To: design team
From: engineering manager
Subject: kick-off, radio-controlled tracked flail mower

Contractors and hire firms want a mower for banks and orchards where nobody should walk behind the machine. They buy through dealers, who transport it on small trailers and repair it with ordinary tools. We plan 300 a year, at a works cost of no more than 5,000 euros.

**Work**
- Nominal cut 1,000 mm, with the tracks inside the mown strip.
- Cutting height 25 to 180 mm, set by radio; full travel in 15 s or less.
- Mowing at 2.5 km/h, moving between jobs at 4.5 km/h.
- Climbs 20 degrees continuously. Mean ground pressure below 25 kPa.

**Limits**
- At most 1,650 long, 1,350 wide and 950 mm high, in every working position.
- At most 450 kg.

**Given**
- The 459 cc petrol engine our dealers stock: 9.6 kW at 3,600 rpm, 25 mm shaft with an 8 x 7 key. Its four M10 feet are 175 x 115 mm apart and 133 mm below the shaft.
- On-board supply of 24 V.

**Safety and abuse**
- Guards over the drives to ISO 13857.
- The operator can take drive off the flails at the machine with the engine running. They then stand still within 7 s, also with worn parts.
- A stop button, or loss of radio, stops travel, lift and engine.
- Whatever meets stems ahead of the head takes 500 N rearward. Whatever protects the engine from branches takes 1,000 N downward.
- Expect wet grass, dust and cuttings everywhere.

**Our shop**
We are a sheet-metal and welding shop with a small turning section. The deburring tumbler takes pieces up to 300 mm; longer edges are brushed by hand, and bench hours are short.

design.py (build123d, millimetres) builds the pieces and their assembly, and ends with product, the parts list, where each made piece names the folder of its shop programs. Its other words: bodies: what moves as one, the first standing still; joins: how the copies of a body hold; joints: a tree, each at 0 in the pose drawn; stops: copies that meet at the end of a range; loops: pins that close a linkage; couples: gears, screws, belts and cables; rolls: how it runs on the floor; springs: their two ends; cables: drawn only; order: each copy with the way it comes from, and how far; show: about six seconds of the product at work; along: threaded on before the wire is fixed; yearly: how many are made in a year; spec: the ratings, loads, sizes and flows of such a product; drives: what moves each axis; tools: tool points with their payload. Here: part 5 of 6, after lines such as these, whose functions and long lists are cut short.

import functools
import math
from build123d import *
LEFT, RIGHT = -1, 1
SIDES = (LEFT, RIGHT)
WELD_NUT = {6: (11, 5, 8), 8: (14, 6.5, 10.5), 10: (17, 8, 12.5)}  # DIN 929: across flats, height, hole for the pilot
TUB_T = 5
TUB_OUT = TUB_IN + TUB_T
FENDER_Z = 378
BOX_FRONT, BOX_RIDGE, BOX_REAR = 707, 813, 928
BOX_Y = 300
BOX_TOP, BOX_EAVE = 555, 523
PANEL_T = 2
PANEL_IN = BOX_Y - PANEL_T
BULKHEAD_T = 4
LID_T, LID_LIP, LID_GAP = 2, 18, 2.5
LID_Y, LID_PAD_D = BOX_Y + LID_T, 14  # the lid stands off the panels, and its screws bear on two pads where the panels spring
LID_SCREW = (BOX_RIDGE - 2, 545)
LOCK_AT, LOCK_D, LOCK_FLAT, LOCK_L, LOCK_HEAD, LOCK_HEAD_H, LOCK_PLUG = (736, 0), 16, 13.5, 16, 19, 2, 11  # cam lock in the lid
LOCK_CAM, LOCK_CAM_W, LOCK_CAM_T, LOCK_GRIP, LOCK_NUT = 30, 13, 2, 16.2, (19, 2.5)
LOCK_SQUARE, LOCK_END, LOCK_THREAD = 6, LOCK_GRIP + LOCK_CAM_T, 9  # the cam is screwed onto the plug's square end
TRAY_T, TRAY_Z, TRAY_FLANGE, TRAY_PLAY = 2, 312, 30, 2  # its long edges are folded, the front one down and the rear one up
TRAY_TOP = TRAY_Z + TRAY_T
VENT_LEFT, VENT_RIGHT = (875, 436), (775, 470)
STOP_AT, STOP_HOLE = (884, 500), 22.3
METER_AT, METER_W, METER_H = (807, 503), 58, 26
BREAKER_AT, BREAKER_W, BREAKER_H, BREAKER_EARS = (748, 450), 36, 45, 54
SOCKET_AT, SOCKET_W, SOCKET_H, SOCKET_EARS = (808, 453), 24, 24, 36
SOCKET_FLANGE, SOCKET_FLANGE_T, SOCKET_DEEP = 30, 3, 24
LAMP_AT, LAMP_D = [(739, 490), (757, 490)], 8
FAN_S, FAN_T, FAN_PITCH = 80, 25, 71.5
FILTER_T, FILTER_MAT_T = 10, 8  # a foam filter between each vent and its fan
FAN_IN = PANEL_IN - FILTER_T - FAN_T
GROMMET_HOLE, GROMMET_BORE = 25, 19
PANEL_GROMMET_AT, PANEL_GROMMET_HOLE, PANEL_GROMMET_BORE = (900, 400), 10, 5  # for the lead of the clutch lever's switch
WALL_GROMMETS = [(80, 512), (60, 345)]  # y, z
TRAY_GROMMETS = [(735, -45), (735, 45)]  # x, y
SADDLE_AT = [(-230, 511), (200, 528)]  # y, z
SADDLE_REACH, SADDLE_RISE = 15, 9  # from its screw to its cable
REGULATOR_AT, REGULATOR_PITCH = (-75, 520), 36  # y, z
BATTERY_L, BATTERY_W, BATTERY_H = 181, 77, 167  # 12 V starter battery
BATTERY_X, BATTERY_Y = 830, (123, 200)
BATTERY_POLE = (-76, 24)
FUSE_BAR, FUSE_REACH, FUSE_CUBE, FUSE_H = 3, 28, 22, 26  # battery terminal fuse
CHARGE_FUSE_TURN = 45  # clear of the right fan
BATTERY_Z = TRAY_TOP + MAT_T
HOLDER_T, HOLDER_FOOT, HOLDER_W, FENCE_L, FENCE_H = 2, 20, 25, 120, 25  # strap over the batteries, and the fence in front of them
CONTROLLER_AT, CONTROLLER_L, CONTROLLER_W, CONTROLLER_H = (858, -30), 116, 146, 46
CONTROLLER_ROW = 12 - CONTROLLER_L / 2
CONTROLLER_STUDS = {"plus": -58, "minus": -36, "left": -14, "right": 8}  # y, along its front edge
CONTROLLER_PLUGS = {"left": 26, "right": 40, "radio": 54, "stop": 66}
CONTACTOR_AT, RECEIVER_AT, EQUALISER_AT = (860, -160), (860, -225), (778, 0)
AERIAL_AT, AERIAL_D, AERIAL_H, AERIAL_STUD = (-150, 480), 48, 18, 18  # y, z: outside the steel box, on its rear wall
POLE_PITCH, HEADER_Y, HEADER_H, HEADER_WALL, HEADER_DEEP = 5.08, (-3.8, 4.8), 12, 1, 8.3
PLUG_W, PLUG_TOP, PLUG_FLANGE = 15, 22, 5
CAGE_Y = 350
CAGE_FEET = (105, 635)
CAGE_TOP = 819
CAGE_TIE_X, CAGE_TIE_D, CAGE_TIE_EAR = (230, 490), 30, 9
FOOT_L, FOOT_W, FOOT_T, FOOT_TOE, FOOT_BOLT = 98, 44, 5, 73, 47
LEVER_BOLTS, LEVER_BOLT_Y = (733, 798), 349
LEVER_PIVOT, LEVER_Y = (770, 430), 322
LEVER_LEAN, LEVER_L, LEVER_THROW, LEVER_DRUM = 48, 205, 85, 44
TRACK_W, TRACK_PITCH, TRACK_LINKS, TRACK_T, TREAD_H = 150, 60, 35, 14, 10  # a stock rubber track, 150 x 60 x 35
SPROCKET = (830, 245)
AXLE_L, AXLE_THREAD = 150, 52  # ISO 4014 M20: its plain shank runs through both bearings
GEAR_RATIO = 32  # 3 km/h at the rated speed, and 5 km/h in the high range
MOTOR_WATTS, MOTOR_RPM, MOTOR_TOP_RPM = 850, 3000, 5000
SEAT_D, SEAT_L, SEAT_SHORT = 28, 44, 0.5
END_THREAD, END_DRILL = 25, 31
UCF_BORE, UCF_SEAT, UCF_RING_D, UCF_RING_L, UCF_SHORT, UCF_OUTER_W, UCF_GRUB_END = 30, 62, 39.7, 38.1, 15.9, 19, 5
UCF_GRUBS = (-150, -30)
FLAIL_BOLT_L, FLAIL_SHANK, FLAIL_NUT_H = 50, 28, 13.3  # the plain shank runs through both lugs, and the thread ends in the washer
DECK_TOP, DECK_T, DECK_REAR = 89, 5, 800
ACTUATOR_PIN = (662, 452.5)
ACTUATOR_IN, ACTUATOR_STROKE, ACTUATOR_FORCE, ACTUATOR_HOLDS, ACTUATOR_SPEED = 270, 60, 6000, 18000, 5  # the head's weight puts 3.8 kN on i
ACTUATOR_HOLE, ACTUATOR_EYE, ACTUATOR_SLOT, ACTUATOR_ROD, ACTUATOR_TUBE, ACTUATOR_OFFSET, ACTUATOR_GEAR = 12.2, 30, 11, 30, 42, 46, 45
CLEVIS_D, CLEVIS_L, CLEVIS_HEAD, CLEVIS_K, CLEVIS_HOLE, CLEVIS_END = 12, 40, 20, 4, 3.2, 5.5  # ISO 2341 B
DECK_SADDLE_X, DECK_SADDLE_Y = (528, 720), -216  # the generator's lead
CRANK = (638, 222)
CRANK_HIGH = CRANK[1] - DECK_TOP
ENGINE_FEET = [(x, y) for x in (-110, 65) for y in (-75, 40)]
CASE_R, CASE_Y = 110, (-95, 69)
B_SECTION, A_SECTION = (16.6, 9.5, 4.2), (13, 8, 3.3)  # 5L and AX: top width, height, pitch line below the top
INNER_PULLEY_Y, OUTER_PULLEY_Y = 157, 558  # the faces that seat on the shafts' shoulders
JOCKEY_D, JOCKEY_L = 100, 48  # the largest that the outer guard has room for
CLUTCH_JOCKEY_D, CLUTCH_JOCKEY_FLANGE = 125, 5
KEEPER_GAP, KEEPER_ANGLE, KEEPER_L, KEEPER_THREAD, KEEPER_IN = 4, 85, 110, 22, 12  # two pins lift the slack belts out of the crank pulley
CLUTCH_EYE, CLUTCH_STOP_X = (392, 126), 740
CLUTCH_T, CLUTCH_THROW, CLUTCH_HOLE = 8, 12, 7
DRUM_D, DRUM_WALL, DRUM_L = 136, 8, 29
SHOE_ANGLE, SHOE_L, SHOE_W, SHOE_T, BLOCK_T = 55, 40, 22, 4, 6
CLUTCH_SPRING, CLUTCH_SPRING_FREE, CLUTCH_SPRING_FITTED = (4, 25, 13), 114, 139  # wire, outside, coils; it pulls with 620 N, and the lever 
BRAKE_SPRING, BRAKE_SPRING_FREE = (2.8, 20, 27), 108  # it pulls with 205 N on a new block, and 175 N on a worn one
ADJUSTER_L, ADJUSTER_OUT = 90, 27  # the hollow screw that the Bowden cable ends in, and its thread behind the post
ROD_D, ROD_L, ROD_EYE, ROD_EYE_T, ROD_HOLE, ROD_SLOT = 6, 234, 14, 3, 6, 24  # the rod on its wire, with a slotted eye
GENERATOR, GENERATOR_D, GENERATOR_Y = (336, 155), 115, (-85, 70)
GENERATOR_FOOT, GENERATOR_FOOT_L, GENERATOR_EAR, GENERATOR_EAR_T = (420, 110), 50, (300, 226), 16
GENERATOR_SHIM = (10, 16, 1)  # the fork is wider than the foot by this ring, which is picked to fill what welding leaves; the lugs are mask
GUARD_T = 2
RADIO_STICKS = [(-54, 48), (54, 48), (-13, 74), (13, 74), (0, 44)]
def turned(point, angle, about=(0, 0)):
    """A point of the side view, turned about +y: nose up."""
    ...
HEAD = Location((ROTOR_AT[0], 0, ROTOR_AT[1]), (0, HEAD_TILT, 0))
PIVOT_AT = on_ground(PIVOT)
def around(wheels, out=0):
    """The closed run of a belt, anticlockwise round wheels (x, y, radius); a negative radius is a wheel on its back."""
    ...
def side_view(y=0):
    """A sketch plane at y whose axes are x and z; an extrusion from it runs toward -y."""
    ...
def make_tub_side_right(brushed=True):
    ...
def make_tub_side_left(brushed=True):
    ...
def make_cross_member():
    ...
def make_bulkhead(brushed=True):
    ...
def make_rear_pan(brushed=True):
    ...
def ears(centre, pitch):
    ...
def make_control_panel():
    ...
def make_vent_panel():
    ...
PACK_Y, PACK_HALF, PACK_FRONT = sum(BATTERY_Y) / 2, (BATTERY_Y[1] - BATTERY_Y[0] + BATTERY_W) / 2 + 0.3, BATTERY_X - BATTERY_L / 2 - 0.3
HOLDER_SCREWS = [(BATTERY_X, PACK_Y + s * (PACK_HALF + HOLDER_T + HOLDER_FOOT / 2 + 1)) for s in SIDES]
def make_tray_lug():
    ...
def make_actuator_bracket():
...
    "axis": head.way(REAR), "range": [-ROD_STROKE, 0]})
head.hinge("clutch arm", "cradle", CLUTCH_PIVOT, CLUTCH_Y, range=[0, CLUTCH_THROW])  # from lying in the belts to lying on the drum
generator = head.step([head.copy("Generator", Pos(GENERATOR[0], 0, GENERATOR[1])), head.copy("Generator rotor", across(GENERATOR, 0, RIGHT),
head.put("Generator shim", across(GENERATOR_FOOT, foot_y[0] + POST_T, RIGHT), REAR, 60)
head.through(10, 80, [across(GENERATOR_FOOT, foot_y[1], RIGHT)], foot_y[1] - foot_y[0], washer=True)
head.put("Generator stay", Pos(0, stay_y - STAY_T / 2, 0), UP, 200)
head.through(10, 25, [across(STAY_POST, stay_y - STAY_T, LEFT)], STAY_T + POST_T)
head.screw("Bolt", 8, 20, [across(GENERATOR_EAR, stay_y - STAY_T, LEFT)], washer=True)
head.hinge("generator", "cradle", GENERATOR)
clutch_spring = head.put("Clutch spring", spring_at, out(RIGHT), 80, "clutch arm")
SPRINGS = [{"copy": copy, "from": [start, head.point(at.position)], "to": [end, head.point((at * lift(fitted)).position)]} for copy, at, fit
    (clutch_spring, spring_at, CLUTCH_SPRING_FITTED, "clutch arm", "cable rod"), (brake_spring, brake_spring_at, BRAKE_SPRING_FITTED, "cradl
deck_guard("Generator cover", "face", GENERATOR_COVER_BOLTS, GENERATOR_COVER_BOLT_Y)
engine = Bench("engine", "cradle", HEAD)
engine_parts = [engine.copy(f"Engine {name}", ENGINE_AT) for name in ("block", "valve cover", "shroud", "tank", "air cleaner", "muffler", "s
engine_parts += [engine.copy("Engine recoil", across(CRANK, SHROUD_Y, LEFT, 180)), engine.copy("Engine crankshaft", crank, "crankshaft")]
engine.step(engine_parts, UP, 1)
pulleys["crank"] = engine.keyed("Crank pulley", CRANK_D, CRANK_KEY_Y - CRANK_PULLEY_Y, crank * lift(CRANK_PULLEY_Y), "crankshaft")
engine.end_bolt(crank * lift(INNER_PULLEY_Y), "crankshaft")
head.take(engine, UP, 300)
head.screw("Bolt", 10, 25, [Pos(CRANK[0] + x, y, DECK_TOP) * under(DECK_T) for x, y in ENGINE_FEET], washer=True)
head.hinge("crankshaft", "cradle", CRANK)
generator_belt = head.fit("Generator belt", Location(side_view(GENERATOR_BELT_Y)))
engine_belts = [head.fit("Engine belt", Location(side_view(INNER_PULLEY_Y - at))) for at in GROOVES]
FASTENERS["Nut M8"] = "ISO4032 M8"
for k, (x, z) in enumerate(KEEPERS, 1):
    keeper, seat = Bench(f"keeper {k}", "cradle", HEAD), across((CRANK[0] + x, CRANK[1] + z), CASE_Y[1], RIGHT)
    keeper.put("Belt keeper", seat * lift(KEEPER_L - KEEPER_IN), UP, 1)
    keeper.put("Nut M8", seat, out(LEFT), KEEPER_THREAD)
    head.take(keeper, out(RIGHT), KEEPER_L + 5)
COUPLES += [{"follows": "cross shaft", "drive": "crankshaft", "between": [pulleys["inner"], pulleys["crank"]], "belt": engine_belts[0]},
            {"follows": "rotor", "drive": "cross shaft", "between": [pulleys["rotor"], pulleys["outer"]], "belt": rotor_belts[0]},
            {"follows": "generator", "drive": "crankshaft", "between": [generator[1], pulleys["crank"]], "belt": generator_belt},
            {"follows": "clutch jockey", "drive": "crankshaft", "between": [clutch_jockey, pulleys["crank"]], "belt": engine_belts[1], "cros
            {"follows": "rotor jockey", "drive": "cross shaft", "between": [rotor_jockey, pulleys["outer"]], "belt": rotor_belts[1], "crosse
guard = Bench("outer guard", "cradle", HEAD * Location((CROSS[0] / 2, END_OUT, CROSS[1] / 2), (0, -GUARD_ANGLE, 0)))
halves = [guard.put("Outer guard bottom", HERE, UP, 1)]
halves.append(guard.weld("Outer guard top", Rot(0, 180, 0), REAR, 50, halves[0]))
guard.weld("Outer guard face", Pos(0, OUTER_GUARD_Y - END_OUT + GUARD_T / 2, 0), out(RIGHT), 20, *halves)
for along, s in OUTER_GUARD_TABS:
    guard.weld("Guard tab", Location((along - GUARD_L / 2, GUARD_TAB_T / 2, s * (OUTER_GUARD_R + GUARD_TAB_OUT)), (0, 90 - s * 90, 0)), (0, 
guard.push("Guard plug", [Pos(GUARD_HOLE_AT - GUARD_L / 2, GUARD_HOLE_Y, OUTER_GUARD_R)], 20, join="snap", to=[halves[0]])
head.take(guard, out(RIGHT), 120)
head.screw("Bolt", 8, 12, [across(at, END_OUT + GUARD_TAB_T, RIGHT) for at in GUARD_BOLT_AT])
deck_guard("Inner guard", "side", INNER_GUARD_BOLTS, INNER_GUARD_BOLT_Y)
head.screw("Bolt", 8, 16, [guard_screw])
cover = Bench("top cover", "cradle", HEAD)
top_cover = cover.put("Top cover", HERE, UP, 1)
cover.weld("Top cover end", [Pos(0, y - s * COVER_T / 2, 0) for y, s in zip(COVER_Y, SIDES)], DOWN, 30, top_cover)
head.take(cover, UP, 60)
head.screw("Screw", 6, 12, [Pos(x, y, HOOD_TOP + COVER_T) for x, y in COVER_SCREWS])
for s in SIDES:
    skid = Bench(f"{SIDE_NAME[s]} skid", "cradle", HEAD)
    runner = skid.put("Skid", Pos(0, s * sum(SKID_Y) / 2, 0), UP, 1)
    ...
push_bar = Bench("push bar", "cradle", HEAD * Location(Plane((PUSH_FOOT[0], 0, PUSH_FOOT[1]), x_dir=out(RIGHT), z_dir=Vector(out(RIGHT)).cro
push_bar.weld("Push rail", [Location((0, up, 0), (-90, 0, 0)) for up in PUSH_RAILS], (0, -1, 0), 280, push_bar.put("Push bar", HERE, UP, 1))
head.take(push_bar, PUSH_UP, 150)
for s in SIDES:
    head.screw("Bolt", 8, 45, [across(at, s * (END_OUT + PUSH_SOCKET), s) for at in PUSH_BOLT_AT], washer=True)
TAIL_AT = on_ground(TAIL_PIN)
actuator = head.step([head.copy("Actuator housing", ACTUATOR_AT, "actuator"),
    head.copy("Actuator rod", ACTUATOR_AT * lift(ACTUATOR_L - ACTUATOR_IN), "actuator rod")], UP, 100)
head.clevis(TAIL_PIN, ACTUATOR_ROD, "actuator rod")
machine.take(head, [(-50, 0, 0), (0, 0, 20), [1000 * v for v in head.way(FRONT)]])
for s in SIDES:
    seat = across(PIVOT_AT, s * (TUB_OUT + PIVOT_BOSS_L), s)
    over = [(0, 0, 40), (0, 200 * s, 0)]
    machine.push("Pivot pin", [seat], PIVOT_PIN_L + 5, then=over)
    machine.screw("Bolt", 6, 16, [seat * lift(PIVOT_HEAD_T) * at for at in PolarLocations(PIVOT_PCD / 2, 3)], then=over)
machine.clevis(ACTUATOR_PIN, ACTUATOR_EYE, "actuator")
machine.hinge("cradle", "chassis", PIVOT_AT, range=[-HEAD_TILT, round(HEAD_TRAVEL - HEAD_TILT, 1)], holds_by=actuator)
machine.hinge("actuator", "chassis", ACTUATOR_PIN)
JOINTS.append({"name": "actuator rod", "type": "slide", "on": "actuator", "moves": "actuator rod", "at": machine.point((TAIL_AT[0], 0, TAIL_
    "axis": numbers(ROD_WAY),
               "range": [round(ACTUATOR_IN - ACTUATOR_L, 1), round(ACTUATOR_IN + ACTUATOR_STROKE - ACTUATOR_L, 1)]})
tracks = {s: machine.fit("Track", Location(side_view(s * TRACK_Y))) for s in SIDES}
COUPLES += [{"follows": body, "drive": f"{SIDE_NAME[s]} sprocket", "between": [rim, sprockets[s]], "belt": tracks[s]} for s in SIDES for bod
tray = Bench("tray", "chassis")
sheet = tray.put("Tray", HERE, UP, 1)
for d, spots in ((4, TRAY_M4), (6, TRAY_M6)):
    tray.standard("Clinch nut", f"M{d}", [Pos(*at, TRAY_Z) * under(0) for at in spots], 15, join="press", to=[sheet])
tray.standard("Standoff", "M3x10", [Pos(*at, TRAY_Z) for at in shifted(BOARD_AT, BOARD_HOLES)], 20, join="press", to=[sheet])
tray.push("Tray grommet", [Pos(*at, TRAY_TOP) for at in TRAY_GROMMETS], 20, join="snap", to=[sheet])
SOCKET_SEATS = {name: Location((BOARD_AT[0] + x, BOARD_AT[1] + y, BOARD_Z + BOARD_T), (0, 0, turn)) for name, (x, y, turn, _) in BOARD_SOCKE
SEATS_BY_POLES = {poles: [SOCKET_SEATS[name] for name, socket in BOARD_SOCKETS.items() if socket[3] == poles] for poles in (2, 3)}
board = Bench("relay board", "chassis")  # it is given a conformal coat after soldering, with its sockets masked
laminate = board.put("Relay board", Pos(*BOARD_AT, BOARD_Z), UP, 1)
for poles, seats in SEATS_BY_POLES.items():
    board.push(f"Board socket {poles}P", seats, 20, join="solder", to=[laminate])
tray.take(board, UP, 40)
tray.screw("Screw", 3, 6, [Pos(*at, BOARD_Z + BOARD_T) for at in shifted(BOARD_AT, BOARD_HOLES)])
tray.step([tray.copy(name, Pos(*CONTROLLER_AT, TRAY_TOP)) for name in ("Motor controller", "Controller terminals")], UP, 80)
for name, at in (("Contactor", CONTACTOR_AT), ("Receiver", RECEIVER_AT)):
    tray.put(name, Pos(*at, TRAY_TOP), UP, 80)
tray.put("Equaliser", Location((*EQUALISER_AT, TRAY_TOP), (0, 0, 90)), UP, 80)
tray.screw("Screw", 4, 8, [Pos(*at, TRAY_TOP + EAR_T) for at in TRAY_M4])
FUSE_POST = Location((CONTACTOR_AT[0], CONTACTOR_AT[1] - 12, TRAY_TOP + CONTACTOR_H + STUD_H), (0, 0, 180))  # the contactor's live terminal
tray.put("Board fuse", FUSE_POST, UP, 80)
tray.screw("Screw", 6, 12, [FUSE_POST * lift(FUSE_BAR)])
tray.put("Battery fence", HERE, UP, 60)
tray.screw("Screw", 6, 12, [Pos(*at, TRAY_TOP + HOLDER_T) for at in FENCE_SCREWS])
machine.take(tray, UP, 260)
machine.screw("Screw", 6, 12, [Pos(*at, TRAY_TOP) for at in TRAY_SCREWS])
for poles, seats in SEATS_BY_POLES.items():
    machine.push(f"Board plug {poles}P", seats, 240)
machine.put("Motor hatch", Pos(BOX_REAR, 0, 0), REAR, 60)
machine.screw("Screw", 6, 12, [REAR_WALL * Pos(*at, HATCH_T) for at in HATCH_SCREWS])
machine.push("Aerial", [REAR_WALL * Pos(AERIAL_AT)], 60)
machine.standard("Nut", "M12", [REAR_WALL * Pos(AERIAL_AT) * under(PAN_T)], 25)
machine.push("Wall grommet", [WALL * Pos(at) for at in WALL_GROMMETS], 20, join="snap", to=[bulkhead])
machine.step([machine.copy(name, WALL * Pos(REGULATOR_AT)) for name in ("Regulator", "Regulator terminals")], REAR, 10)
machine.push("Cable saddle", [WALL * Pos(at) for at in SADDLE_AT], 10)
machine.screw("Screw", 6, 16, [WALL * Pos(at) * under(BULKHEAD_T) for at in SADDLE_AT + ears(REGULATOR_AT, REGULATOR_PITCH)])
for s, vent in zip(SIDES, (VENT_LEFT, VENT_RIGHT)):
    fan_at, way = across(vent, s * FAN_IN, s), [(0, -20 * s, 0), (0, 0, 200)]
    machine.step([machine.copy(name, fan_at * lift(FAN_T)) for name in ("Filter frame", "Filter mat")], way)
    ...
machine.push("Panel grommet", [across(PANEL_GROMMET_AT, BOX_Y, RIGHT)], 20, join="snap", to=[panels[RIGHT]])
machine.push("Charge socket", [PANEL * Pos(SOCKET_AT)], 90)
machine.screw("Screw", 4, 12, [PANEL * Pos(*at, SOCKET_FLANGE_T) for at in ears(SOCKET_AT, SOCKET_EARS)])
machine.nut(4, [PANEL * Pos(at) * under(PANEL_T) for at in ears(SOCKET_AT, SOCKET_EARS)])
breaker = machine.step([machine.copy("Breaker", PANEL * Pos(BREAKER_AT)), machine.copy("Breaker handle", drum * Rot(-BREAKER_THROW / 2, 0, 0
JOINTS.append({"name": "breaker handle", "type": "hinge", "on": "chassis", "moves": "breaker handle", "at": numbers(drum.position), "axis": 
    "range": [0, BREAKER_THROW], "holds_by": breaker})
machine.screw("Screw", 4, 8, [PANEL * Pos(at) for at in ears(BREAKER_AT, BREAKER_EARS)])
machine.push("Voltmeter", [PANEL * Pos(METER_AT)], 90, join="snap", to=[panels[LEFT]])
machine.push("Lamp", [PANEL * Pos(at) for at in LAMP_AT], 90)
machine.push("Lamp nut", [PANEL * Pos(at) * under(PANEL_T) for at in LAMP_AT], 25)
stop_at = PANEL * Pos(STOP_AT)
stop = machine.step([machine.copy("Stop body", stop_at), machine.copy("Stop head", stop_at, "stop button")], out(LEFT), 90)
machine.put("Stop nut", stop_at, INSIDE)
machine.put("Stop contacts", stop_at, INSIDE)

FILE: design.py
JOINTS.append({"name": "stop button", "type": "slide", "on": "chassis", "moves": "stop button", "at": numbers(stop_at.position), "axis": list(out(RIGHT)),
    "range": [0, STOP_TRAVEL], "holds_by": stop})
for s in SIDES:
    machine.standard("Clinch nut", "M6", [across(LID_SCREW, s * PANEL_IN, -s)], 15, join="press", to=[panels[s]])

# Batteries and lid
machine.put("Battery mat", Pos(BATTERY_X, PACK_Y, TRAY_TOP), UP, 260, join="glue", to=[sheet])
for y in BATTERY_Y:
    machine.put("Battery", Pos(BATTERY_X, y, BATTERY_Z), UP, 260)
posts = [Pos(BATTERY_X, y, BATTERY_Z) * Pos(at) for y in BATTERY_Y for at in BATTERY_POSTS]
machine.put("Starter fuse", posts[1], UP, 80)
machine.put("Charge fuse", posts[3] * Rot(0, 0, CHARGE_FUSE_TURN), UP, 80)
machine.screw("Screw", 6, 12, [post * lift(k % 2 * FUSE_BAR) for k, post in enumerate(posts)])
machine.put("Battery strap", HERE, UP, 260)
machine.screw("Screw", 6, 12, [Pos(*at, TRAY_TOP + HOLDER_T) for at in HOLDER_SCREWS], then=[(0, 0, 240)])
lid = Bench("lid", "chassis")
roof = lid.put("Lid", HERE, UP, 1)
for s in SIDES:
    end = lid.weld("Lid end", Pos(0, s * (LID_Y + LID_T / 2), 0), out(s), 20, roof)
    lid.weld("Lid pad", across(LID_SCREW, s * BOX_Y, s), DOWN, 30, end)
LOCK_SEAT = Pos(*LOCK_AT, BOX_TOP + LID_T)
LOCK_OPEN = LOCK_SEAT * Rot(0, 0, 90)  # a quarter turn puts its cam into the bulkhead's slot
lock = lid.step([lid.copy("Lid lock barrel", LOCK_SEAT), lid.copy("Lid lock plug", LOCK_OPEN, "lid lock")], UP, 40)
lid.push("Lid lock nut", [LOCK_SEAT * under(LID_T)], 40)
lid.put("Lid lock cam", LOCK_OPEN, DOWN, 40, "lid lock")
lid.screw("Screw", 4, 8, [LOCK_OPEN * under(LOCK_END)], body="lid lock")
JOINTS.append({"name": "lid lock", "type": "hinge", "on": "chassis", "moves": "lid lock", "at": numbers(LOCK_SEAT.position), "axis": list(UP),
    "range": [0, 90], "holds_by": lock})
machine.take(lid, UP, 100)
for s in SIDES:
    machine.screw("Screw", 6, 12, [across(LID_SCREW, s * (LID_Y + LID_T), s)])

# Clutch lever
LEVER_AT = Pos(LEVER_PIVOT[0], LEVER_Y, LEVER_PIVOT[1])
lever = machine.step([machine.copy("Lever box", LEVER_AT), *[machine.copy(name, LEVER_AT * Rot(0, LEVER_LEAN, 0), "clutch lever")
    for name in ("Lever", "Lever knob")]], out(RIGHT), 200)
machine.through(8, 25, [Pos(x, LEVER_BOLT_Y, FENDER_Z + 4) for x in LEVER_BOLTS], 4 + TUB_T, washer=True)
machine.hinge("clutch lever", "chassis", LEVER_PIVOT, LEVER_Y, range=[-LEVER_THROW, 0], holds_by=lever[:2])
COUPLES.append({"follows": "cable rod", "drive": "clutch lever", "ratio": round(math.radians(LEVER_DRUM), 3), "cable": True})
COUPLES.append({"follows": "clutch arm", "drive": "cable rod", "ratio": round(-CLUTCH_THROW / ROD_STROKE, 4), "cable": True})

# Cage
cage = Bench("cage", "chassis")
hoops = {LEFT: cage.put("Cage hoop", Location(side_view(-CAGE_Y)), UP, 1)}
ties = cage.weld("Cage tie", [Location(Plane((x, 0, CAGE_TOP), x_dir=out(RIGHT), z_dir=FRONT)) for x in CAGE_TIE_X], out(RIGHT), 50, hoops[LEFT])
hoops[RIGHT] = cage.weld("Cage hoop", Location(side_view(CAGE_Y)), out(RIGHT), 50, *ties)
for s in SIDES:
    cage.weld("Cage foot", [Pos(x, s * CAGE_Y, FENDER_Z) for x in CAGE_FEET], DOWN, 20, hoops[s])
machine.take(cage, UP, 400)
for s in SIDES:
    feet, aside = [Pos(x - FOOT_BOLT, s * CAGE_Y, FENDER_Z + FOOT_T) for x in CAGE_FEET], [(0, 150 * s, 0)]
    machine.screw("Bolt", 10, 25, feet, washer=True, then=aside)
    machine.nut(10, [seat * under(FOOT_T + TUB_T) for seat in feet], then=aside)

# The transmitter lies on the top cover of the parked machine; at work the operator carries it
radio = Bench("transmitter", "cradle", HEAD)
transmitter = [radio.copy("Transmitter case", RADIO_PLACE), radio.copy("Transmitter panel", RADIO_PLACE), radio.copy("Transmitter strap")]
transmitter += [radio.copy("Transmitter knob", RADIO_PLACE * Location(side_view(RADIO_FACE - 3)) * Pos(at)) for at in RADIO_STICKS]
machine.step(transmitter, [(0, -40, 10), (0, 0, 700)])
JOINS.append([transmitter[0], top_cover, "rests"])


# ---------------------------------------------------------------- cables

CABLES = []
RED, BLACK_WIRE = "red rubber", "black rubber"


def cable(d, points, start, end, finish=BLACK_WIRE):
    """A cable through points on the chassis, or (body, point); it leaves along start and arrives along end. A point may carry its own direction."""
    stations = [p if isinstance(p[0], str) else ("chassis", p) for p in points]
    spots = [Vector(station[1]) for station in stations]
    ways = [Vector(start), *[(b - here).normalized() + (here - a).normalized() for a, here, b in zip(spots, spots[1:], spots[2:])], Vector(end)]
    CABLES.append({"d": d, "finish": finish, "through": [[s[0], numbers(s[1]), numbers((Vector(s[2]) if len(s) > 2 else way).normalized())]
        for s, way in zip(stations, ways)]})


def on_cradle(x, y, z, body="cradle"):
    return body, head.point((x, y, z))


def passing(point, way):
    return "chassis", point, way


def arch(a, b):
    """Up from a, over in a half circle, and down to b's place at a's height."""
    span = Vector(b[0] - a[0], b[1] - a[1]) / 2
    up, turns = Vector(UP) * span.length, map(math.radians, range(30, 180, 30))
    return [passing(Vector(a) + span * (1 - math.cos(t)) + up * math.sin(t), span * math.sin(t) + up * math.cos(t)) for t in turns]


def pole(battery, side, dx=0, dy=0, dz=0):
    """The middle of a battery's post, or a point beside it."""
    return BATTERY_X + BATTERY_POLE[0] + dx, BATTERY_Y[battery] + side * BATTERY_POLE[1] + dy, BATTERY_Z + BATTERY_H + STUD_H / 2 + dz


def controller(spots, name):
    return CONTROLLER_AT[0] + CONTROLLER_ROW, CONTROLLER_AT[1] + spots[name], TRAY_TOP + CONTROLLER_H + STUD_H


def contactor(side, dy=0, dz=0):
    return CONTACTOR_AT[0], CONTACTOR_AT[1] + side * 12 + dy, TRAY_TOP + CONTACTOR_H + STUD_H + dz


def equaliser(dy):
    return EQUALISER_AT[0], EQUALISER_AT[1] + dy, TRAY_TOP + EQUALISER_H


def breaker_back(dx, dz):
    return BREAKER_AT[0] + dx, BREAKER_BODY[1] - PANEL_IN, BREAKER_AT[1] + dz


def terminal(name, along=0):
    """The top of a plug on the relay board, where the wires go in."""
    return numbers((SOCKET_SEATS[name] * Pos(along, 0, PLUG_TOP)).position)


def wall(k, dy=0, dz=0):
    return BOX_FRONT + BULKHEAD_T / 2, WALL_GROMMETS[k][0] + dy, WALL_GROMMETS[k][1] + dz


def saddle(k):
    return BOX_FRONT + BULKHEAD_T + SADDLE_RISE, SADDLE_AT[k][0], SADDLE_AT[k][1] - SADDLE_REACH


def fuse_cap(battery, dx, dy):
    """On the cap of the fuse that sits on a battery's plus post, from the cap's middle."""
    x, y = turned((FUSE_REACH, 0), -battery * CHARGE_FUSE_TURN)
    return pole(battery, RIGHT, x + dx, y + dy, STUD_H / 2 + FUSE_H - 6)


def regulator(dy, dz):
    return BOX_FRONT + BULKHEAD_T + 10, REGULATOR_AT[0] + dy, REGULATOR_AT[1] + dz


TO_LEFT, TO_RIGHT = out(LEFT), out(RIGHT)
LEAD = 9  # 25 mm2

# Battery, breaker, contactor, controller
cable(LEAD, [pole(0, RIGHT, dy=7), pole(1, LEFT, dy=-7)], TO_RIGHT, TO_RIGHT, RED)
cable(LEAD, [pole(1, RIGHT, dx=7, dz=1), passing((802, 180, 499), TO_LEFT), (795, -60, 492), breaker_back(9, 20)], REAR, TO_LEFT, RED)
cable(LEAD, [pole(0, LEFT, dy=-7, dz=1), passing((756, -130, 477), TO_LEFT), breaker_back(-9, 20)], TO_LEFT, TO_LEFT)
cable(LEAD, [breaker_back(9, -20), passing((795, -222, 424), (1, 0, -0.4)), contactor(LEFT, -6, -STUD_H / 2)], TO_RIGHT, TO_RIGHT, RED)
cable(LEAD, [contactor(RIGHT), *arch(contactor(RIGHT), controller(CONTROLLER_STUDS, "plus")), controller(CONTROLLER_STUDS, "plus")], UP, DOWN, RED)
cable(LEAD, [breaker_back(-9, -20), (760, -120, 432), controller(CONTROLLER_STUDS, "minus")], TO_RIGHT, DOWN)

# Motors: three phases of 10 mm2 in one lead, Hall sensors and brake in the other
for s, (x, y) in zip(SIDES, TRAY_GROMMETS):
    for kind, spots, aside in (("power", CONTROLLER_STUDS, 2.7), ("signal", CONTROLLER_PLUGS, -6.7)):
        start, (along, d) = controller(spots, SIDE_NAME[s]), GLANDS[kind]
        hole, gland = (x, y + s * aside), (SPROCKET[0] - GLAND_R, s * (TUB_OUT + along), SPROCKET[1])
        cable(d, [start, *arch(start, hole), passing((*hole, start[2]), DOWN), passing((*hole, TRAY_Z - 20), DOWN),
            passing((x + 14, (hole[1] + gland[1]) / 2, gland[2] + 14), (1, 0, -1)), gland], UP, REAR)

# Charging
deck_saddles = [(*on_cradle(x + dx, DECK_SADDLE_Y, DECK_TOP + SADDLE_RISE), head.way(REAR)) for x, dx in zip(DECK_SADDLE_X, (-8, 8))]
cable(13, [on_cradle(GENERATOR[0] + 57, -72, GENERATOR[1]), (*on_cradle(418, -86, 150), head.way((0.45, -0.85, -0.3))),
    (*on_cradle(425, -128, 128), head.way((0, -1, -0.5))), on_cradle(440, -195, 103), *deck_saddles,
           (*on_cradle(785, -155, 98), TO_RIGHT), (*on_cradle(785, -12, 122), TO_RIGHT), (590, 58, 282), passing(wall(1, -2.7), REAR),
               passing((762, 60, 400), UP), passing((752, 56, 440), (-0.35, -0.2, 1)), regulator(55, -23)], head.way(REAR), TO_LEFT)
cable(8, [regulator(55, -7), passing(saddle(1), TO_RIGHT), passing(Vector(saddle(1)) + (0, 16, 0), TO_RIGHT), fuse_cap(1, -7.5, 0)], TO_RIGHT, REAR, RED)
cable(8, [regulator(55, -38), (738, 40, 484), pole(0, LEFT, dx=-4, dy=-7)], TO_RIGHT, TO_RIGHT)
cable(5, [(SOCKET_AT[0], SOCKET_DEEP - BOX_Y, SOCKET_AT[1]), (775, -205, 452), (730, -175, 456), regulator(-55, -40)], TO_RIGHT, TO_RIGHT)

cable(4, [regulator(-55, -24), passing(saddle(0), TO_LEFT), (730, -258, 494), (LAMP_AT[0][0], LAMP_L - BOX_Y, LAMP_AT[0][1])], TO_LEFT, TO_LEFT)

# Equaliser: minus, middle and plus
cable(3, [equaliser(-14), (784, 40, 450), passing((780, 84, 490), (-0.5, 1, 0)), pole(0, LEFT, dx=7)], UP, FRONT)
cable(3, [equaliser(0), (796, 50, 460), passing((800, 100, 489), TO_RIGHT), passing((798, 160, 488), (-0.3, 1, 0)), pole(1, LEFT, dx=7)], UP, FRONT, RED)
cable(3, [equaliser(14), (770, 50, 470), passing((768, 110, 522), TO_RIGHT), passing((773, 195, 520), TO_RIGHT), fuse_cap(1, 0, -7.5)], UP, TO_RIGHT, RED)

# Engine: starter feed and earth from the first battery, the solenoid's pair, and the ignition's stop wire; all hang in a loop for the lift
SWITCH_AT = (CRANK[0] + SWITCH_BOX[0][1], CRANK[1] + SWITCH_BOX[2][1] - 20)
cable(8, [fuse_cap(0, 0, -7.5), passing(wall(0, 4.5), FRONT), (655, 86, 470), (610, 70, 405), on_cradle(SWITCH_AT[0], 50, SWITCH_AT[1])], TO_LEFT,
    head.way(FRONT), RED)
cable(8, [pole(0, LEFT, -7, -7, 2), passing(wall(0, -4.5), FRONT), (648, 72, 455), (595, 66, 355), on_cradle(CRANK[0] + CASE_R, 58, CRANK[1])],
    (-0.6, -0.5, 0.6), head.way(FRONT))
cable(4, [terminal("start"), (740, -170, 405), (772, -30, 455), (760, 62, 503), passing(wall(0, 0, -7), FRONT), (660, 78, 465), (610, 52, 400),
    on_cradle(SWITCH_AT[0], 26, SWITCH_AT[1])], UP, head.way(FRONT))
cable(4, [terminal("ignition"), (728, -200, 410), (764, -30, 465), (755, 66, 514), passing(wall(0, 0, 7), FRONT), (648, 78, 478), (610, 58, 415),
    on_cradle(SWITCH_AT[0], 36, SWITCH_AT[1] + 10)], UP, head.way(FRONT))

# The tank's vent hose, to the air cleaner
VENT_AT = (CRANK[0] + TANK_VENT[0] - 8, TANK_VENT[1], CRANK[1] + TANK[2][1] + 12)
cable(7, [on_cradle(*VENT_AT), on_cradle(VENT_AT[0] - 55, VENT_AT[1] - 10, VENT_AT[2] + 4),
    on_cradle(CRANK[0] + AIR_BOX[0][1] - 3, VENT_AT[1] - 35, VENT_AT[2] - 12)], head.way(FRONT), head.way(FRONT))

# The crankcase's breather hose, from the valve cover to the air cleaner
cable(12, [on_cradle(CRANK[0] - 232, -62, CRANK[1] + 142), on_cradle(CRANK[0] - 228, -84, CRANK[1] + 162), on_cradle(CRANK[0] - 228, AIR_BASE[1][1], CRANK[1] + 156)],
    head.way((0.3, -0.3, 1)), head.way(TO_LEFT))

# Relay board
cable(5, [terminal("lift"), passing((730, -120, 378), TO_RIGHT), (745, 20, 375), (735, 62, 350), passing(wall(1, 6.7), FRONT), (665, 66, 375),
    ("actuator", (ACTUATOR_PIN[0] - 22, 26, ACTUATOR_PIN[1] - 40))], UP, TO_LEFT)
cable(3, [numbers((FUSE_POST * Pos(FUSE_REACH + 7.5, 0, FUSE_H - 6)).position), (800, -156, 385), terminal("supply", -2.5)], FRONT, DOWN, RED)
cable(3, [controller(CONTROLLER_STUDS, "minus"), (795, -110, 395), terminal("supply", 2.5)], (-1, -0.5, 1), DOWN)
cable(4, [(LEVER_PIVOT[0] + LEVER_SWITCH[0][1], LEVER_Y, PANEL_GROMMET_AT[1]), passing((PANEL_GROMMET_AT[0], BOX_Y + 4, PANEL_GROMMET_AT[1]), TO_LEFT),
    passing((PANEL_GROMMET_AT[0], PANEL_IN - 6, PANEL_GROMMET_AT[1]), TO_LEFT), passing((890, 262, 450), UP), passing((880, 215, 503), TO_LEFT),
    passing((870, 70, 500), TO_LEFT), (765, -135, 415), terminal("lever")], REAR, DOWN)
cable(3, [(RECEIVER_AT[0] + AERIAL_SOCKET[0], RECEIVER_AT[1] + AERIAL_SOCKET[1], TRAY_TOP + RECEIVER_H + STUD_H), (872, -190, 445),
    (BOX_REAR - AERIAL_STUD, *AERIAL_AT)], UP, REAR)  # coaxial
cable(4, [(STOP_AT[0], STOP_DEEP - BOX_Y, STOP_AT[1] + 5), (840, -190, 465), terminal("stop")], TO_RIGHT, DOWN)
cable(4, [(STOP_AT[0], STOP_DEEP - BOX_Y, STOP_AT[1] - 5), (860, -60, 460), controller(CONTROLLER_PLUGS, "stop")], TO_RIGHT, DOWN)
cable(4, [terminal("coil"), (806, -173, 364), (CONTACTOR_AT[0] - 23, CONTACTOR_AT[1], 366)], UP, REAR)
RECEIVER_PORT = (RECEIVER_AT[0] - 16, RECEIVER_AT[1], TRAY_TOP + RECEIVER_H)
cable(4, [terminal("radio"), *arch(terminal("radio"), RECEIVER_PORT), RECEIVER_PORT], UP, DOWN)
cable(4, [(RECEIVER_AT[0], RECEIVER_AT[1], TRAY_TOP + RECEIVER_H), (890, -170, 420), (850, -20, 425), controller(CONTROLLER_PLUGS, "radio")], UP, DOWN)
cable(3, [terminal("aux"), (778, -150, 402), (825, -205, 440), (VENT_LEFT[0], -FAN_IN, VENT_LEFT[1])], UP, TO_LEFT)
cable(3, [terminal("aux"), (776, -100, 470), passing((815, 60, 528), TO_RIGHT), passing((810, 215, 520), (0, 1, -0.4)), (VENT_RIGHT[0] + 35, FAN_IN, VENT_RIGHT[1] + 22)],
    UP, (0, 1, -0.3))
cable(3, [terminal("aux"), (772, -150, 420), (807, -215, 478), (METER_AT[0], 20 - BOX_Y, METER_AT[1])], UP, TO_LEFT)
cable(3, [(METER_AT[0] - 18, 20 - BOX_Y, METER_AT[1]), (773, -264, 497), (LAMP_AT[1][0], LAMP_L - BOX_Y, LAMP_AT[1][1])], TO_RIGHT, TO_LEFT)

# Clutch
cable(6, [("clutch lever", (LEVER_PIVOT[0], LEVER_Y, LEVER_PIVOT[1] + LEVER_DRUM)),
    passing((LEVER_PIVOT[0] + LEVER_BOX[0][0], LEVER_Y, LEVER_PIVOT[1] + LEVER_DRUM), FRONT),
          (668, 290, 450), (668, 205, 350), (*on_cradle(CLUTCH_STOP_X + 50, *CLUTCH_LINE), head.way(FRONT)),
              on_cradle(ROD_X + ROD_L, *CLUTCH_LINE, "cable rod")], FRONT, head.way(FRONT))
# The spring passes the rod's pull on to the arm
cable(1, [on_cradle(ROD_X - ROD_EYE / 2, *CLUTCH_LINE, "cable rod"), on_cradle(CLUTCH_EYE[0] + 10, *CLUTCH_LINE, "clutch arm")], head.way(FRONT), head.way(FRONT))


S235, S355, C45 = "mild steel S235", "structural steel S355", "steel C45"
YELLOW, GREY, BLACK, ZINC = "#f0a018 paint", "#454b55 paint", "black paint", "zinc steel"
MADE = [
    (S235, YELLOW, ["Tub side left", "Tub side right", "Cross member", "Bulkhead", "Rear pan", "Control panel", "Vent panel", "Actuator bracket",
        "Actuator post", "Actuator rib", "Pivot boss", "Track frame left",
                    "Track frame right", "Frame cheek", "Frame gusset", "Frame web", "Tension lug", "Lid", "Lid end", "End plate left", "End plate right",
                        "Hood", "Front lip", "Hood beam", "Deck", "Tail member",
                    "Tail plate", "Cradle arm", "Cradle eye", "Push socket", "Inner upright", "Deck lug", "Deck post", "Guard post",
        "Tray lug", "Lid pad", "Motor hatch", "Generator lug", "Clutch post", "Jack lug"]),
    (S355, YELLOW, ["Skid", "Skid tab front", "Skid tab middle", "Skid tab rear"]),
    (S235, GREY, ["Cage hoop", "Cage tie", "Cage foot", "Push bar", "Push rail", "Top cover", "Top cover end", "Outer guard bottom", "Outer guard top",
        "Outer guard face", "Guard tab", "Inner guard side",
                  "Inner guard band", "Generator cover face", "Generator cover band", "Shaft tube", "Shaft tube flange"]),
    (S235, BLACK, ["Tension fork", "Tension bar", "Slot cover", "Roller", "Tensioner arm", "Tensioner stud", "Clutch arm", "Generator stay", "Tray",
        "Battery strap", "Battery fence", "Jack pin", "Brake shoe", "Balance weight", "Vent plug"]),
    (S355, BLACK, ["Rotor tube", "Stub left", "Stub right", "Wrap disc", "Rotor diaphragm", "Flail lug"]),
    (C45, BLACK, ["Sprocket", "Sprocket hub"]),
    ("alloy steel 42CrMo4", BLACK, ["Flail blade"]),
    ("cast iron", BLACK, ["Idler"]),
    ("cast iron", "blackened steel", ["Pulley", "Brake pulley", "Crank pulley"]),
    (S235, ZINC, ["Wheel sleeve", "Roller spacer", "Idler spacer", "End washer", "Clutch bush", "Clutch pivot"]),
    (C45, ZINC, ["Pivot pin"]),
    (C45, "blackened steel", ["Cross shaft", "Flail bush"]),
    ("rubber", "black rubber", ["Battery mat"]),
    ("FR4", "green plastic", ["Relay board"]),
]
PIECES = {name: {"folder": name.lower().replace(" ", "_"), "material": material, "finish": finish} for material, finish, names in MADE for name in names}
PIECES["Tension tab"] = {**PIECES["Tension lug"], "finish": BLACK}
PIECES["Engine bearer"] = PIECES["Tail member"].copy()
PIECES.update({name: {"bought": size, "finish": ZINC} for name, size in FASTENERS.items()})


def bought(unit, parts):
    """A bought unit: each of its pieces with material, finish, grams and threads."""
    for name, (material, finish, grams, *threads) in parts.items():
        PIECES[name] = {"bought": unit, "material": material, "finish": finish, "grams": grams, **({"threads": threads} if threads else {})}


def tapped(d, start, end, male=False, pitch=None):
    return {"male": male, "d": d, "pitch": pitch or {4: 0.7, 6: 1, 8: 1.25, 10: 1.5, 12: 1.75, 20: 2.5, 22: 1.5}[d], "from": numbers(start), "to": numbers(end)}


def end_thread(end):
    return tapped(10, (0, 0, end), (0, 0, end - END_THREAD))


def ear_threads(pitch, d, start, end):
    return [tapped(d, (*at, start), (*at, end)) for at in ears((0, 0), pitch)]


ALU, PLASTIC, DARK, RUBBER = "aluminium A380", "PP", "#1b1c1f plastic", "black rubber"
bought("four-stroke petrol motor 459 cc, 9.6 kW at 3600 rpm, 25 mm keyed shaft, 12 V electric start, with tank, air cleaner and muffler", {
    "Engine block": (ALU, "#2a2b2e paint", 16800, *[tapped(10, (*at, -CRANK_HIGH), (*at, 24 - CRANK_HIGH)) for at in ENGINE_FEET],
        *[tapped(8, (x, CASE_Y[1], z), (x, CASE_Y[1] - KEEPER_IN - 4, z)) for x, z in KEEPERS]),
    "Engine crankshaft": (C45, "bright steel", 7000, end_thread(INNER_PULLEY_Y - SEAT_SHORT)),
    "Engine valve cover": (ALU, "aluminium", 400), "Engine shroud": ("steel DC01", BLACK, 1600), "Engine recoil": (PLASTIC, DARK, 900),
        "Engine tank": ("steel DC01", BLACK, 2400),
    "Engine air cleaner": (PLASTIC, DARK, 900), "Engine muffler": ("steel DC01", "#26282c paint", 2200), "Engine starter": ("steel DC01", BLACK, 1600),
    "Engine switch box": ("PA6-GF30", DARK, 200)})
ear_x, ear_z = from_generator(GENERATOR_EAR)

bought("permanent-magnet generator 28 V 80 A, with A-section pulley", {
    "Generator": (ALU, "aluminium", 5600, tapped(8, (ear_x, stay_y, ear_z), (ear_x, GENERATOR_Y[1], ear_z))), "Generator rotor": (C45, "blackened steel", 2400)})
bought(f"brushless motor 24 V {MOTOR_WATTS} W {MOTOR_RPM} rpm ({MOTOR_TOP_RPM} with the field weakened) with Hall sensors, "
    f"spring brake 6 N m with hand release and planetary gearbox {GEAR_RATIO}:1", {
    "Gearbox": ("cast iron", BLACK, 4600), "Gearbox shaft": ("alloy steel 42CrMo4", "bright steel", 2300, end_thread(GEAR_SHOULDER + SEAT_L - SEAT_SHORT)),
    "Travel motor": ("aluminium 6063-T6", BLACK, 3600), "Travel motor rotor": (C45, "bright steel", 1500), "Travel brake": (C45, BLACK, 1000)})
bought(f"linear actuator 24 V 4 A, {ACTUATOR_FORCE} N moving and {ACTUATOR_HOLDS} N standing, {ACTUATOR_SPEED} mm/s, stroke {ACTUATOR_STROKE}, {ACTUATOR_IN} between eyes, "
    f"forks with slots of {ACTUATOR_SLOT}, self-locking lead screw, end switches", {
    "Actuator housing": (ALU, "#3a332e paint", 2800), "Actuator rod": ("stainless steel 304", "chrome", 900)})
bought(f"rubber track {TRACK_W} x {TRACK_PITCH} x {TRACK_LINKS}, steel cords and cores", {"Track": ("rubber", RUBBER, 11000)})
for name, run in (("Engine belt", ENGINE_BELT), ("Rotor belt", ROTOR_BELT)):  # a 5L belt is sold by its outside length, in tenths of an inch
    length = around(run, B_SECTION[2]).length
    bought(f"V-belt 5L{round(length / 25.4) * 10}, 16.6 x 9.5, wrapped, aramid cord, for clutching drives and back-side idlers from 90 mm",
        {name: ("rubber", RUBBER, round(0.16 * length))})
bought(f"V-belt AX, 13 x 8, cogged, inside length {round(around(GENERATOR_BELT).length - 30, -1):.0f}", {"Generator belt": ("rubber", RUBBER, 102)})
bought(f"flat belt idler {JOCKEY_D} x {SEAT_L} on two sealed ball bearings, bore 10", {"Jockey hub": (C45, ZINC, 130), "Jockey rim": ("steel DC01", ZINC, 620)})
bought(f"flanged flat belt idler {CLUTCH_JOCKEY_D} x {SEAT_L} on two sealed ball bearings, bore 10",
    {"Clutch jockey hub": (C45, ZINC, 130), "Clutch jockey rim": ("steel DC01", BLACK, 880)})
bought(f"moulded friction block {SHOE_L} x {SHOE_W} for a brake drum of {DRUM_D}, friction 0.4", {"Brake block": ("bakelite", "#4a4038 plastic", 11)})
bought(f"hexagon bolt DIN 931 M8 x {KEEPER_L}, 8.8, zinc-plated",
    {"Belt keeper": ("bolt steel 23MnB4", ZINC, 48, tapped(8, (0, 0, KEEPER_THREAD - KEEPER_L), (0, 0, -KEEPER_L), True))})
bought(f"hexagon flail bolt M12 x {FLAIL_BOLT_L}, 10.9, plain shank {FLAIL_SHANK} long, zinc flake, tightened to 90 N m",
    {"Flail bolt": ("alloy steel 42CrMo4", ZINC, 58, tapped(12, (0, 0, -FLAIL_SHANK), (0, 0, -FLAIL_BOLT_L), True))})
bought("hardened washer ISO 7089 M12, 300 HV, zinc flake", {"Flail washer": (C45, ZINC, 6.3)})
bought("all-metal lock nut ISO 7042 M12, class 10, zinc flake", {"Flail nut": ("bolt steel 23MnB4", ZINC, 17, tapped(12, (0, 0, 0), (0, 0, FLAIL_NUT_H)))})
bought("flanged bearing unit UCF206 with cap seat, shaft 30, bolts 83 apart", {
    "Flange bearing housing": ("cast iron", "#1d4a42 paint", 790), "Flange bearing outer ring": ("bearing steel 100Cr6", "bright steel", 170),
    "Flange bearing inner ring": ("bearing steel 100Cr6", "bright steel", 140,
        *[tapped(6, *[grub_seat(angle, d / 2).position for d in (UCF_RING_D, UCF_BORE)]) for angle in UCF_GRUBS])})
bought("shim ring 10 x 16 x 1, steel, DIN 988", {"Generator shim": ("steel DC01", "bright steel", 1)})
bought("end cap for UCF206", {"Bearing cap": (PLASTIC, DARK, 25)})
bought(f"rubber plug for a {GUARD_HOLE_D} mm hole, {GUARD_T} mm panel", {"Guard plug": ("rubber", RUBBER, 3)})
PIECES["Guard plug"]["flexible"] = True
bought("ball bearing 6204-2RS, 20 x 47 x 14, sealed", {f"Wheel bearing {ring} ring": ("bearing steel 100Cr6", "bright steel", grams)
    for ring, grams in (("inner", 34), ("outer", 76))})
bought("spring lock washer M10, DIN 127 B, 10.2 x 18.1 x 2.2", {"Spring washer": (ZINC, ZINC, 2.6)})
for d, grams in ((6, 3), (8, 5.5), (10, 10)):
    bought(f"hexagon weld nut DIN 929 M{d}, unplated", {f"Weld nut M{d}": ("cold-heading steel C10C", YELLOW, grams, tapped(d, (0, 0, -1), (0, 0, WELD_NUT[d][1] - 1)))})
bought(f"clevis pin ISO2341 B {CLEVIS_D} x {CLEVIS_L}, 3.2 mm cross hole, zinc-plated", {"Clevis pin": ("free-cutting steel", ZINC, 44)})
bought("split pin ISO 1234 3.2 x 20, zinc-plated, pushed home and opened", {"Split pin": ("mild steel", ZINC, 1.4)})
bought(f"end of a Bowden cable: adjusting screw M10 x {ADJUSTER_L} with a sliding rod and its slotted eye",
    {"Cable adjuster": (C45, ZINC, 41, tapped(10, (0, 0, 0), (0, 0, -ADJUSTER_L), True)), "Cable rod": (C45, ZINC, 53)})
for name, (wire, outside, coils), free, rate, first, ends, grams in (("Clutch spring", CLUTCH_SPRING, CLUTCH_SPRING_FREE, 21.7, 80, "a hook and a long loop", 100),
    ("Brake spring", BRAKE_SPRING, BRAKE_SPRING_FREE, 4.6, 30, "hooks", 74)):
    bought(f"extension spring {wire} x {outside}, {coils} coils, free length {free}, {rate} N/mm, initial tension {first} N, with {ends}",
        {name: ("spring steel", "blackened steel", grams)})
bought(f"hexagon bolt ISO 4014 M20 x {AXLE_L}, 8.8, copper-coloured zinc",
    {"Axle bolt": ("bolt steel 23MnB4", "#b07a55 paint", 440, tapped(20, (0, 0, AXLE_THREAD - AXLE_L), (0, 0, -AXLE_L), True))})
bought("parallel key DIN6885 A 8 x 7 x 32, steel C45", {"Key": (C45, "bright steel", 13)})
bought("flanged plain bush 25 x 28 x 21.5, flange 35, plastic", {"Pivot bush": ("filled pa6 with solid lubricant", "dark grey plastic", 4.65)})
bought(f"clutch lever with a ratchet brake, {ROD_STROKE:.0f} mm of pull, holds 1000 N, for a Bowden cable, with a switch that is closed while it is let go",
    {"Lever box": ("steel DC01", BLACK, 750), "Lever": (C45, ZINC, 200), "Lever knob": (PLASTIC, DARK, 20)})
bought("AGM starter battery 12 V 18 Ah, pure lead, for charging by an alternator at 14.1 V with no current limit, brass posts M6",
    {"Battery": ("ABS", DARK, 6800, *[tapped(6, (x, y, z), (x, y, z - 13)) for x, y, z in BATTERY_POSTS])})
for name, amps in (("Starter fuse", 150), ("Charge fuse", 100)):
    bought(f"battery terminal fuse {amps} A 58 V, on its holder", {name: ("PA6-GF30", "red plastic", 45)})
bought("fuse holder for a terminal screw, with a blade fuse 10 A 58 V", {"Board fuse": ("PA6-GF30", "red plastic", 30)})
bought("battery equaliser for two 12 V blocks in series, 5 A, potted in a plastic case, with a 7.5 A fuse at the battery end of each live lead", {"Equaliser": ("ABS", DARK, 70)})
bought("two-channel brushless motor controller 24 V, 2 x 110 A peak in the phases, 120 A at most from the battery, with field weakening, brake outputs, radio and stop inputs",
    {"Motor controller": ("aluminium 6063-T6", "aluminium", 1240), "Controller terminals": ("PBT-GF30", DARK, 60)})
bought("contactor 200 A, coil 24 V, with a precharge resistor of 470 ohm across its terminals",
    {"Contactor": ("PA6-GF30", DARK, 420, tapped(6, (0, -12, CONTACTOR_H + STUD_H), (0, -12, CONTACTOR_H + STUD_H - 13)))})
for poles in SEATS_BY_POLES:
    bought(f"pluggable terminal block, {poles} poles at {POLE_PITCH}, 12 A: upright socket MSTBV 2,5-GF and coded plug MSTB 2,5-STF with flange screws",
        {f"Board socket {poles}P": ("PBT-GF30 V0", "green plastic", 0.5 * poles + 1), f"Board plug {poles}P": ("PA6 V0", "green plastic", 1.7 * poles + 1)})
bought("radio receiver 2.4 GHz, 5 V, with fail-safe and an aerial socket", {"Receiver": ("ABS", DARK, 40)})
bought("low-profile aerial 2.4 GHz for a metal wall, IP67, M12 stud, with coaxial lead",
    {"Aerial": ("ASA", DARK, 60, tapped(12, (0, 0, 0), (0, 0, -AERIAL_STUD), True))})
bought("rectifier and regulator 28.2 V 80 A",
    {"Regulator": (ALU, "aluminium", 440, *ear_threads(REGULATOR_PITCH, 6, 0, 13)), "Regulator terminals": ("PA6-GF30", DARK, 40)})
bought("cable saddle 13 mm, with a brass insert M6", {"Cable saddle": ("PA6", DARK, 8, tapped(6, (0, 0, 0), (0, 0, 13)))})
bought("two-pole DC circuit breaker 125 A, panel mounting by brass inserts",
    {"Breaker": ("PA6", "white plastic", 230, *ear_threads(BREAKER_EARS, 4, -PANEL_T, -PANEL_T - 6)), "Breaker handle": ("PA6", "blue plastic", 5)})
bought("charging socket 24 V with its 10 A fuse, panel mounting by its flange", {"Charge socket": ("PA6", DARK, 20)})
bought(f"wafer lock M{LOCK_D} x 1 for a sheet lid, with its nut and a screw-on cam of {LOCK_CAM} mm", {
    "Lid lock barrel": ("zinc", "chrome", 11.6, tapped(LOCK_D, (0, 0, 0), (0, 0, -LOCK_L), True, 1)),
    "Lid lock plug": ("zinc", ZINC, 9.5, tapped(4, (0, 0, -LOCK_END), (0, 0, LOCK_THREAD - LOCK_END))),
    "Lid lock cam": (ZINC, ZINC, 6), "Lid lock nut": (ZINC, ZINC, 2.2, tapped(LOCK_D, (0, 0, 0), (0, 0, LOCK_NUT[1]), pitch=1))})
bought("battery voltmeter 24 V, snap-in", {"Voltmeter": ("ABS", DARK, 25)})
bought("signal lamp 8 mm, LED 24 V, with its nut", {
    "Lamp": ("brass", "chrome", 4, tapped(LAMP_D, (0, 0, 0), (0, 0, -LAMP_L), True, 0.75)),
        "Lamp nut": ("brass", "chrome", 1, tapped(LAMP_D, (0, 0, 0), (0, 0, 2.5), pitch=0.75))})
bought("emergency stop switch for a 22 mm hole, red mushroom 36, twist release, 2 NC", {
    "Stop body": ("zinc", "chrome", 30, tapped(22, (0, 0, 0), (0, 0, -13), True)), "Stop head": ("PA6", "red plastic", 14),
    "Stop nut": ("PA6", DARK, 3, tapped(22, (0, 0, -PANEL_T), (0, 0, -PANEL_T - 6))), "Stop contacts": ("PA6", DARK, 30)})
bought(f"fan filter {FAN_S} x {FAN_S} x {FILTER_T}, holes {FAN_PITCH}, with a washable mat of open-cell foam, 45 ppi",
    {"Filter frame": (PLASTIC, DARK, 16), "Filter mat": ("foam", "black rubber", 1.1)})
bought("axial fan 80 x 80 x 25, 24 V, 64 m3/h", {"Fan frame": ("PBT-GF30", DARK, 50), "Fan rotor": ("PBT-GF30", DARK, 30)})
for name, panel, hole, bore, grams in (("Wall grommet", BULKHEAD_T, GROMMET_HOLE, GROMMET_BORE, 3), ("Tray grommet", TRAY_T, GROMMET_HOLE, GROMMET_BORE, 3),
    ("Panel grommet", PANEL_T, PANEL_GROMMET_HOLE, PANEL_GROMMET_BORE, 0.7)):
    bought(f"rubber grommet for a {hole} mm hole, {hole} x {bore}, {panel} mm panel", {name: ("rubber", RUBBER, grams)})
    PIECES[name]["flexible"] = True
bought("radio transmitter 2.4 GHz with two joysticks, guard frame and neck strap", {
    "Transmitter case": ("ABS", "#1479c9 plastic", 900), "Transmitter panel": ("ABS", DARK, 100), "Transmitter knob": ("ABS", "#55585c plastic", 4),
        "Transmitter strap": ("fabric", "#16171a plastic", 50)})

SPROCKET_NM = 78  # 2.7 N m of the motor, through 32:1 at 90%: both tracks pull 1800 N, which climbs 22 degrees all day
TRAVEL = {"rated": SPROCKET_NM, "peak": 190, "speed": MOTOR_RPM * 6 / GEAR_RATIO, "brake": True}
LIFT_ARM = (TAIL_AT[0] - PIVOT_AT[0]) / 1000  # metres
LIFT_NM = round(ACTUATOR_FORCE * LIFT_ARM, -1)

def placed(name, piece):
    return [at * piece for at in PLACES[name]]


if __name__ == "__main__":
    assembly = Compound(children=[
        *placed("Tub side left", make_tub_side_left()),  # Tub side left
        *placed("Cross member", make_cross_member()),  # Cross member
        *placed("Tub side right", make_tub_side_right()),  # Tub side right
        *placed("Weld nut M10", make_weld_nut(10)),  # Weld nut M10
        *placed("Bulkhead", make_bulkhead()),  # Bulkhead
        *placed("Rear pan", make_rear_pan()),  # Rear pan
        *placed("Tray lug", make_tray_lug()),  # Tray lug
        *placed("Control panel", make_control_panel()),  # Control panel
        *placed("Vent panel", make_vent_panel()),  # Vent panel
        *placed("Actuator bracket", make_actuator_bracket()),  # Actuator bracket
        *placed("Actuator post", make_actuator_post()),  # Actuator post
        *placed("Actuator rib", make_actuator_rib()),  # Actuator rib
        *placed("Pivot boss", make_pivot_boss()),  # Pivot boss
        *placed("Track frame left", make_track_frame_left()),  # Track frame left
        *placed("Frame cheek", make_frame_cheek()),  # Frame cheek
        *placed("Frame web", make_frame_web()),  # Frame web
        *placed("Frame gusset", make_frame_gusset()),  # Frame gusset
        *placed("Tension lug", make_tension_lug()),  # Tension lug
        *placed("Track frame right", make_track_frame_right()),  # Track frame right
        *placed("Tension fork", make_tension_fork()),  # Tension fork
        *placed("Tension bar", make_tension_bar()),  # Tension bar
        *placed("Tension tab", make_tension_lug()),  # Tension tab
        *placed("Idler", make_idler()),  # Idler
        *placed("Wheel bearing outer ring", make_bearing_outer_ring()),  # Wheel bearing outer ring
        *placed("Wheel bearing inner ring", make_bearing_inner_ring()),  # Wheel bearing inner ring
        *placed("Wheel sleeve", make_wheel_sleeve()),  # Wheel sleeve
        *placed("Idler spacer", make_idler_spacer()),  # Idler spacer
        *placed("Axle bolt", make_axle_bolt()),  # Axle bolt
        *placed("Lock nut M20", make_nut(20, lock=True)),  # Lock nut M20
        *placed("Roller", make_roller()),  # Roller
        *placed("Roller spacer", make_roller_spacer()),  # Roller spacer
        *placed("Nut M12", make_nut(12)),  # Nut M12
        *placed("Bolt M12x120", make_bolt(12, 120)),  # Bolt M12x120
        *placed("Gearbox", make_gearbox()),  # Gearbox
        *placed("Gearbox shaft", make_gearbox_shaft()),  # Gearbox shaft
        *placed("Travel motor", make_travel_motor()),  # Travel motor
        *placed("Travel motor rotor", make_travel_motor_rotor()),  # Travel motor rotor
        *placed("Travel brake", make_travel_brake()),  # Travel brake
        *placed("Bolt M10x25", make_bolt(10, 25)),  # Bolt M10x25
        *placed("Key", make_key()),  # Key
        *placed("Sprocket hub", make_sprocket_hub()),  # Sprocket hub
        *placed("Sprocket", make_sprocket()),  # Sprocket
        *placed("End washer", make_end_washer()),  # End washer
        *placed("Spring washer", make_spring_washer()),  # Spring washer
        *placed("End plate left", make_end_plate_left()),  # End plate left
        *placed("Hood", make_hood()),  # Hood
        *placed("Weld nut M6", make_weld_nut(6)),  # Weld nut M6
        *placed("Front lip", make_front_lip()),  # Front lip
        *placed("Hood beam", make_hood_beam()),  # Hood beam
        *placed("End plate right", make_end_plate_right()),  # End plate right
        *placed("Deck", make_deck()),  # Deck
        *placed("Weld nut M8", make_weld_nut(8)),  # Weld nut M8
        *placed("Tail member", make_tail_member()),  # Tail member
        *placed("Tail plate", make_tail_plate()),  # Tail plate
        *placed("Engine bearer", make_tail_member()),  # Engine bearer
        *placed("Cradle arm", make_cradle_arm()),  # Cradle arm
        *placed("Cradle eye", make_cradle_eye()),  # Cradle eye
        *placed("Push socket", make_push_socket()),  # Push socket
        *placed("Inner upright", make_inner_upright()),  # Inner upright
        *placed("Deck lug", make_deck_lug()),  # Deck lug
        *placed("Deck post", make_deck_post()),  # Deck post
        *placed("Generator lug", make_generator_lug()),  # Generator lug
        *placed("Clutch post", make_clutch_post()),  # Clutch post
        *placed("Jack lug", make_jack_lug()),  # Jack lug
        *placed("Guard post", make_guard_post()),  # Guard post
        *placed("Pivot bush", make_pivot_bush()),  # Pivot bush
        *placed("Countersunk screw M10x30", make_countersunk_screw(10, 30)),  # Countersunk screw M10x30
        *placed("Countersunk screw M10x40", make_countersunk_screw(10, 40)),  # Countersunk screw M10x40
        *placed("Cable saddle", make_saddle()),  # Cable saddle
        *placed("Screw M6x16", make_screw(6, 16)),  # Screw M6x16
        *placed("Rotor tube", make_rotor_tube()),  # Rotor tube
        *placed("Stub left", make_stub_left()),  # Stub left
        *placed("Wrap disc", make_wrap_disc()),  # Wrap disc
        *placed("Rotor diaphragm", make_rotor_diaphragm()),  # Rotor diaphragm
        *placed("Stub right", make_stub_right()),  # Stub right
        *placed("Flail lug", make_flail_lug()),  # Flail lug
        *placed("Vent plug", make_vent_plug()),  # Vent plug
        *placed("Balance weight", make_balance_weight()),  # Balance weight
        *placed("Flail bush", make_flail_bush()),  # Flail bush
        *placed("Flail blade", make_flail_blade()),  # Flail blade
        *placed("Flail bolt", make_flail_bolt()),  # Flail bolt
        *placed("Flail washer", make_washer(12)),  # Flail washer
        *placed("Flail nut", make_nut(12, lock=True, overall=FLAIL_NUT_H)),  # Flail nut
        *placed("Slot cover", make_slot_cover()),  # Slot cover
        *placed("Countersunk screw M6x16", make_countersunk_screw(6, 16)),  # Countersunk screw M6x16
        *placed("Flange bearing housing", make_flange_bearing_housing()),  # Flange bearing housing
        *placed("Flange bearing outer ring", make_flange_bearing_outer_ring()),  # Flange bearing outer ring
        *placed("Flange bearing inner ring", make_flange_bearing_inner_ring()),  # Flange bearing inner ring
        *placed("Bolt M10x40", make_bolt(10, 40)),  # Bolt M10x40
        *placed("Washer M10", make_washer(10)),  # Washer M10
        *placed("Lock nut M10", make_nut(10, lock=True)),  # Lock nut M10
        *placed("Set screw M6x6", make_set_screw()),  # Set screw M6x6
        *placed("Bearing cap", make_bearing_cap()),  # Bearing cap
        *placed("Bolt M10x35", make_bolt(10, 35)),  # Bolt M10x35
        *placed("Shaft tube flange", make_shaft_tube_flange()),  # Shaft tube flange
        *placed("Shaft tube", make_shaft_tube()),  # Shaft tube
        *placed("Cross shaft", make_cross_shaft()),  # Cross shaft
        *placed("Bolt M10x45", make_bolt(10, 45)),  # Bolt M10x45
        *placed("Tensioner arm", make_tensioner_arm()),  # Tensioner arm
        *placed("Tensioner stud", make_tensioner_stud()),  # Tensioner stud
        *placed("Jack pin", make_jack_pin()),  # Jack pin
        *placed("Washer M8", make_washer(8)),  # Washer M8
        *placed("Bolt M8x20", make_bolt(8, 20)),  # Bolt M8x20
        *placed("Pulley", make_pulley()),  # Pulley
        *placed("Brake pulley", make_brake_pulley()),  # Brake pulley
        *placed("Rotor belt", make_rotor_belt()),  # Rotor belt
        *placed("Jockey hub", make_jockey_hub()),  # Jockey hub
        *placed("Jockey rim", make_jockey_rim()),  # Jockey rim
        *placed("Bolt M10x60", make_bolt(10, 60)),  # Bolt M10x60
        *placed("Generator", make_generator()),  # Generator
        *placed("Generator rotor", make_generator_rotor()),  # Generator rotor
        *placed("Generator shim", plain_ring(*GENERATOR_SHIM)),  # Generator shim
        *placed("Bolt M10x80", make_bolt(10, 80)),  # Bolt M10x80
        *placed("Generator stay", make_generator_stay()),  # Generator stay
        *placed("Generator cover face", make_generator_cover_face()),  # Generator cover face
        *placed("Generator cover band", make_generator_cover_band()),  # Generator cover band
        *placed("Bolt M8x16", make_bolt(8, 16)),  # Bolt M8x16
        *placed("Clutch arm", make_clutch_arm()),  # Clutch arm
        *placed("Brake shoe", make_brake_shoe()),  # Brake shoe
        *placed("Brake block", make_brake_block()),  # Brake block
        *placed("Clutch pivot", make_clutch_pivot()),  # Clutch pivot
        *placed("Brake spring", make_brake_spring()),  # Brake spring
        *placed("Clutch jockey hub", make_jockey_hub()),  # Clutch jockey hub
        *placed("Clutch jockey rim", make_clutch_jockey_rim()),  # Clutch jockey rim
        *placed("Clutch bush", make_clutch_bush()),  # Clutch bush
        *placed("Cable adjuster", make_cable_adjuster()),  # Cable adjuster
        *placed("Nut M10", make_nut(10)),  # Nut M10
        *placed("Cable rod", make_cable_rod()),  # Cable rod
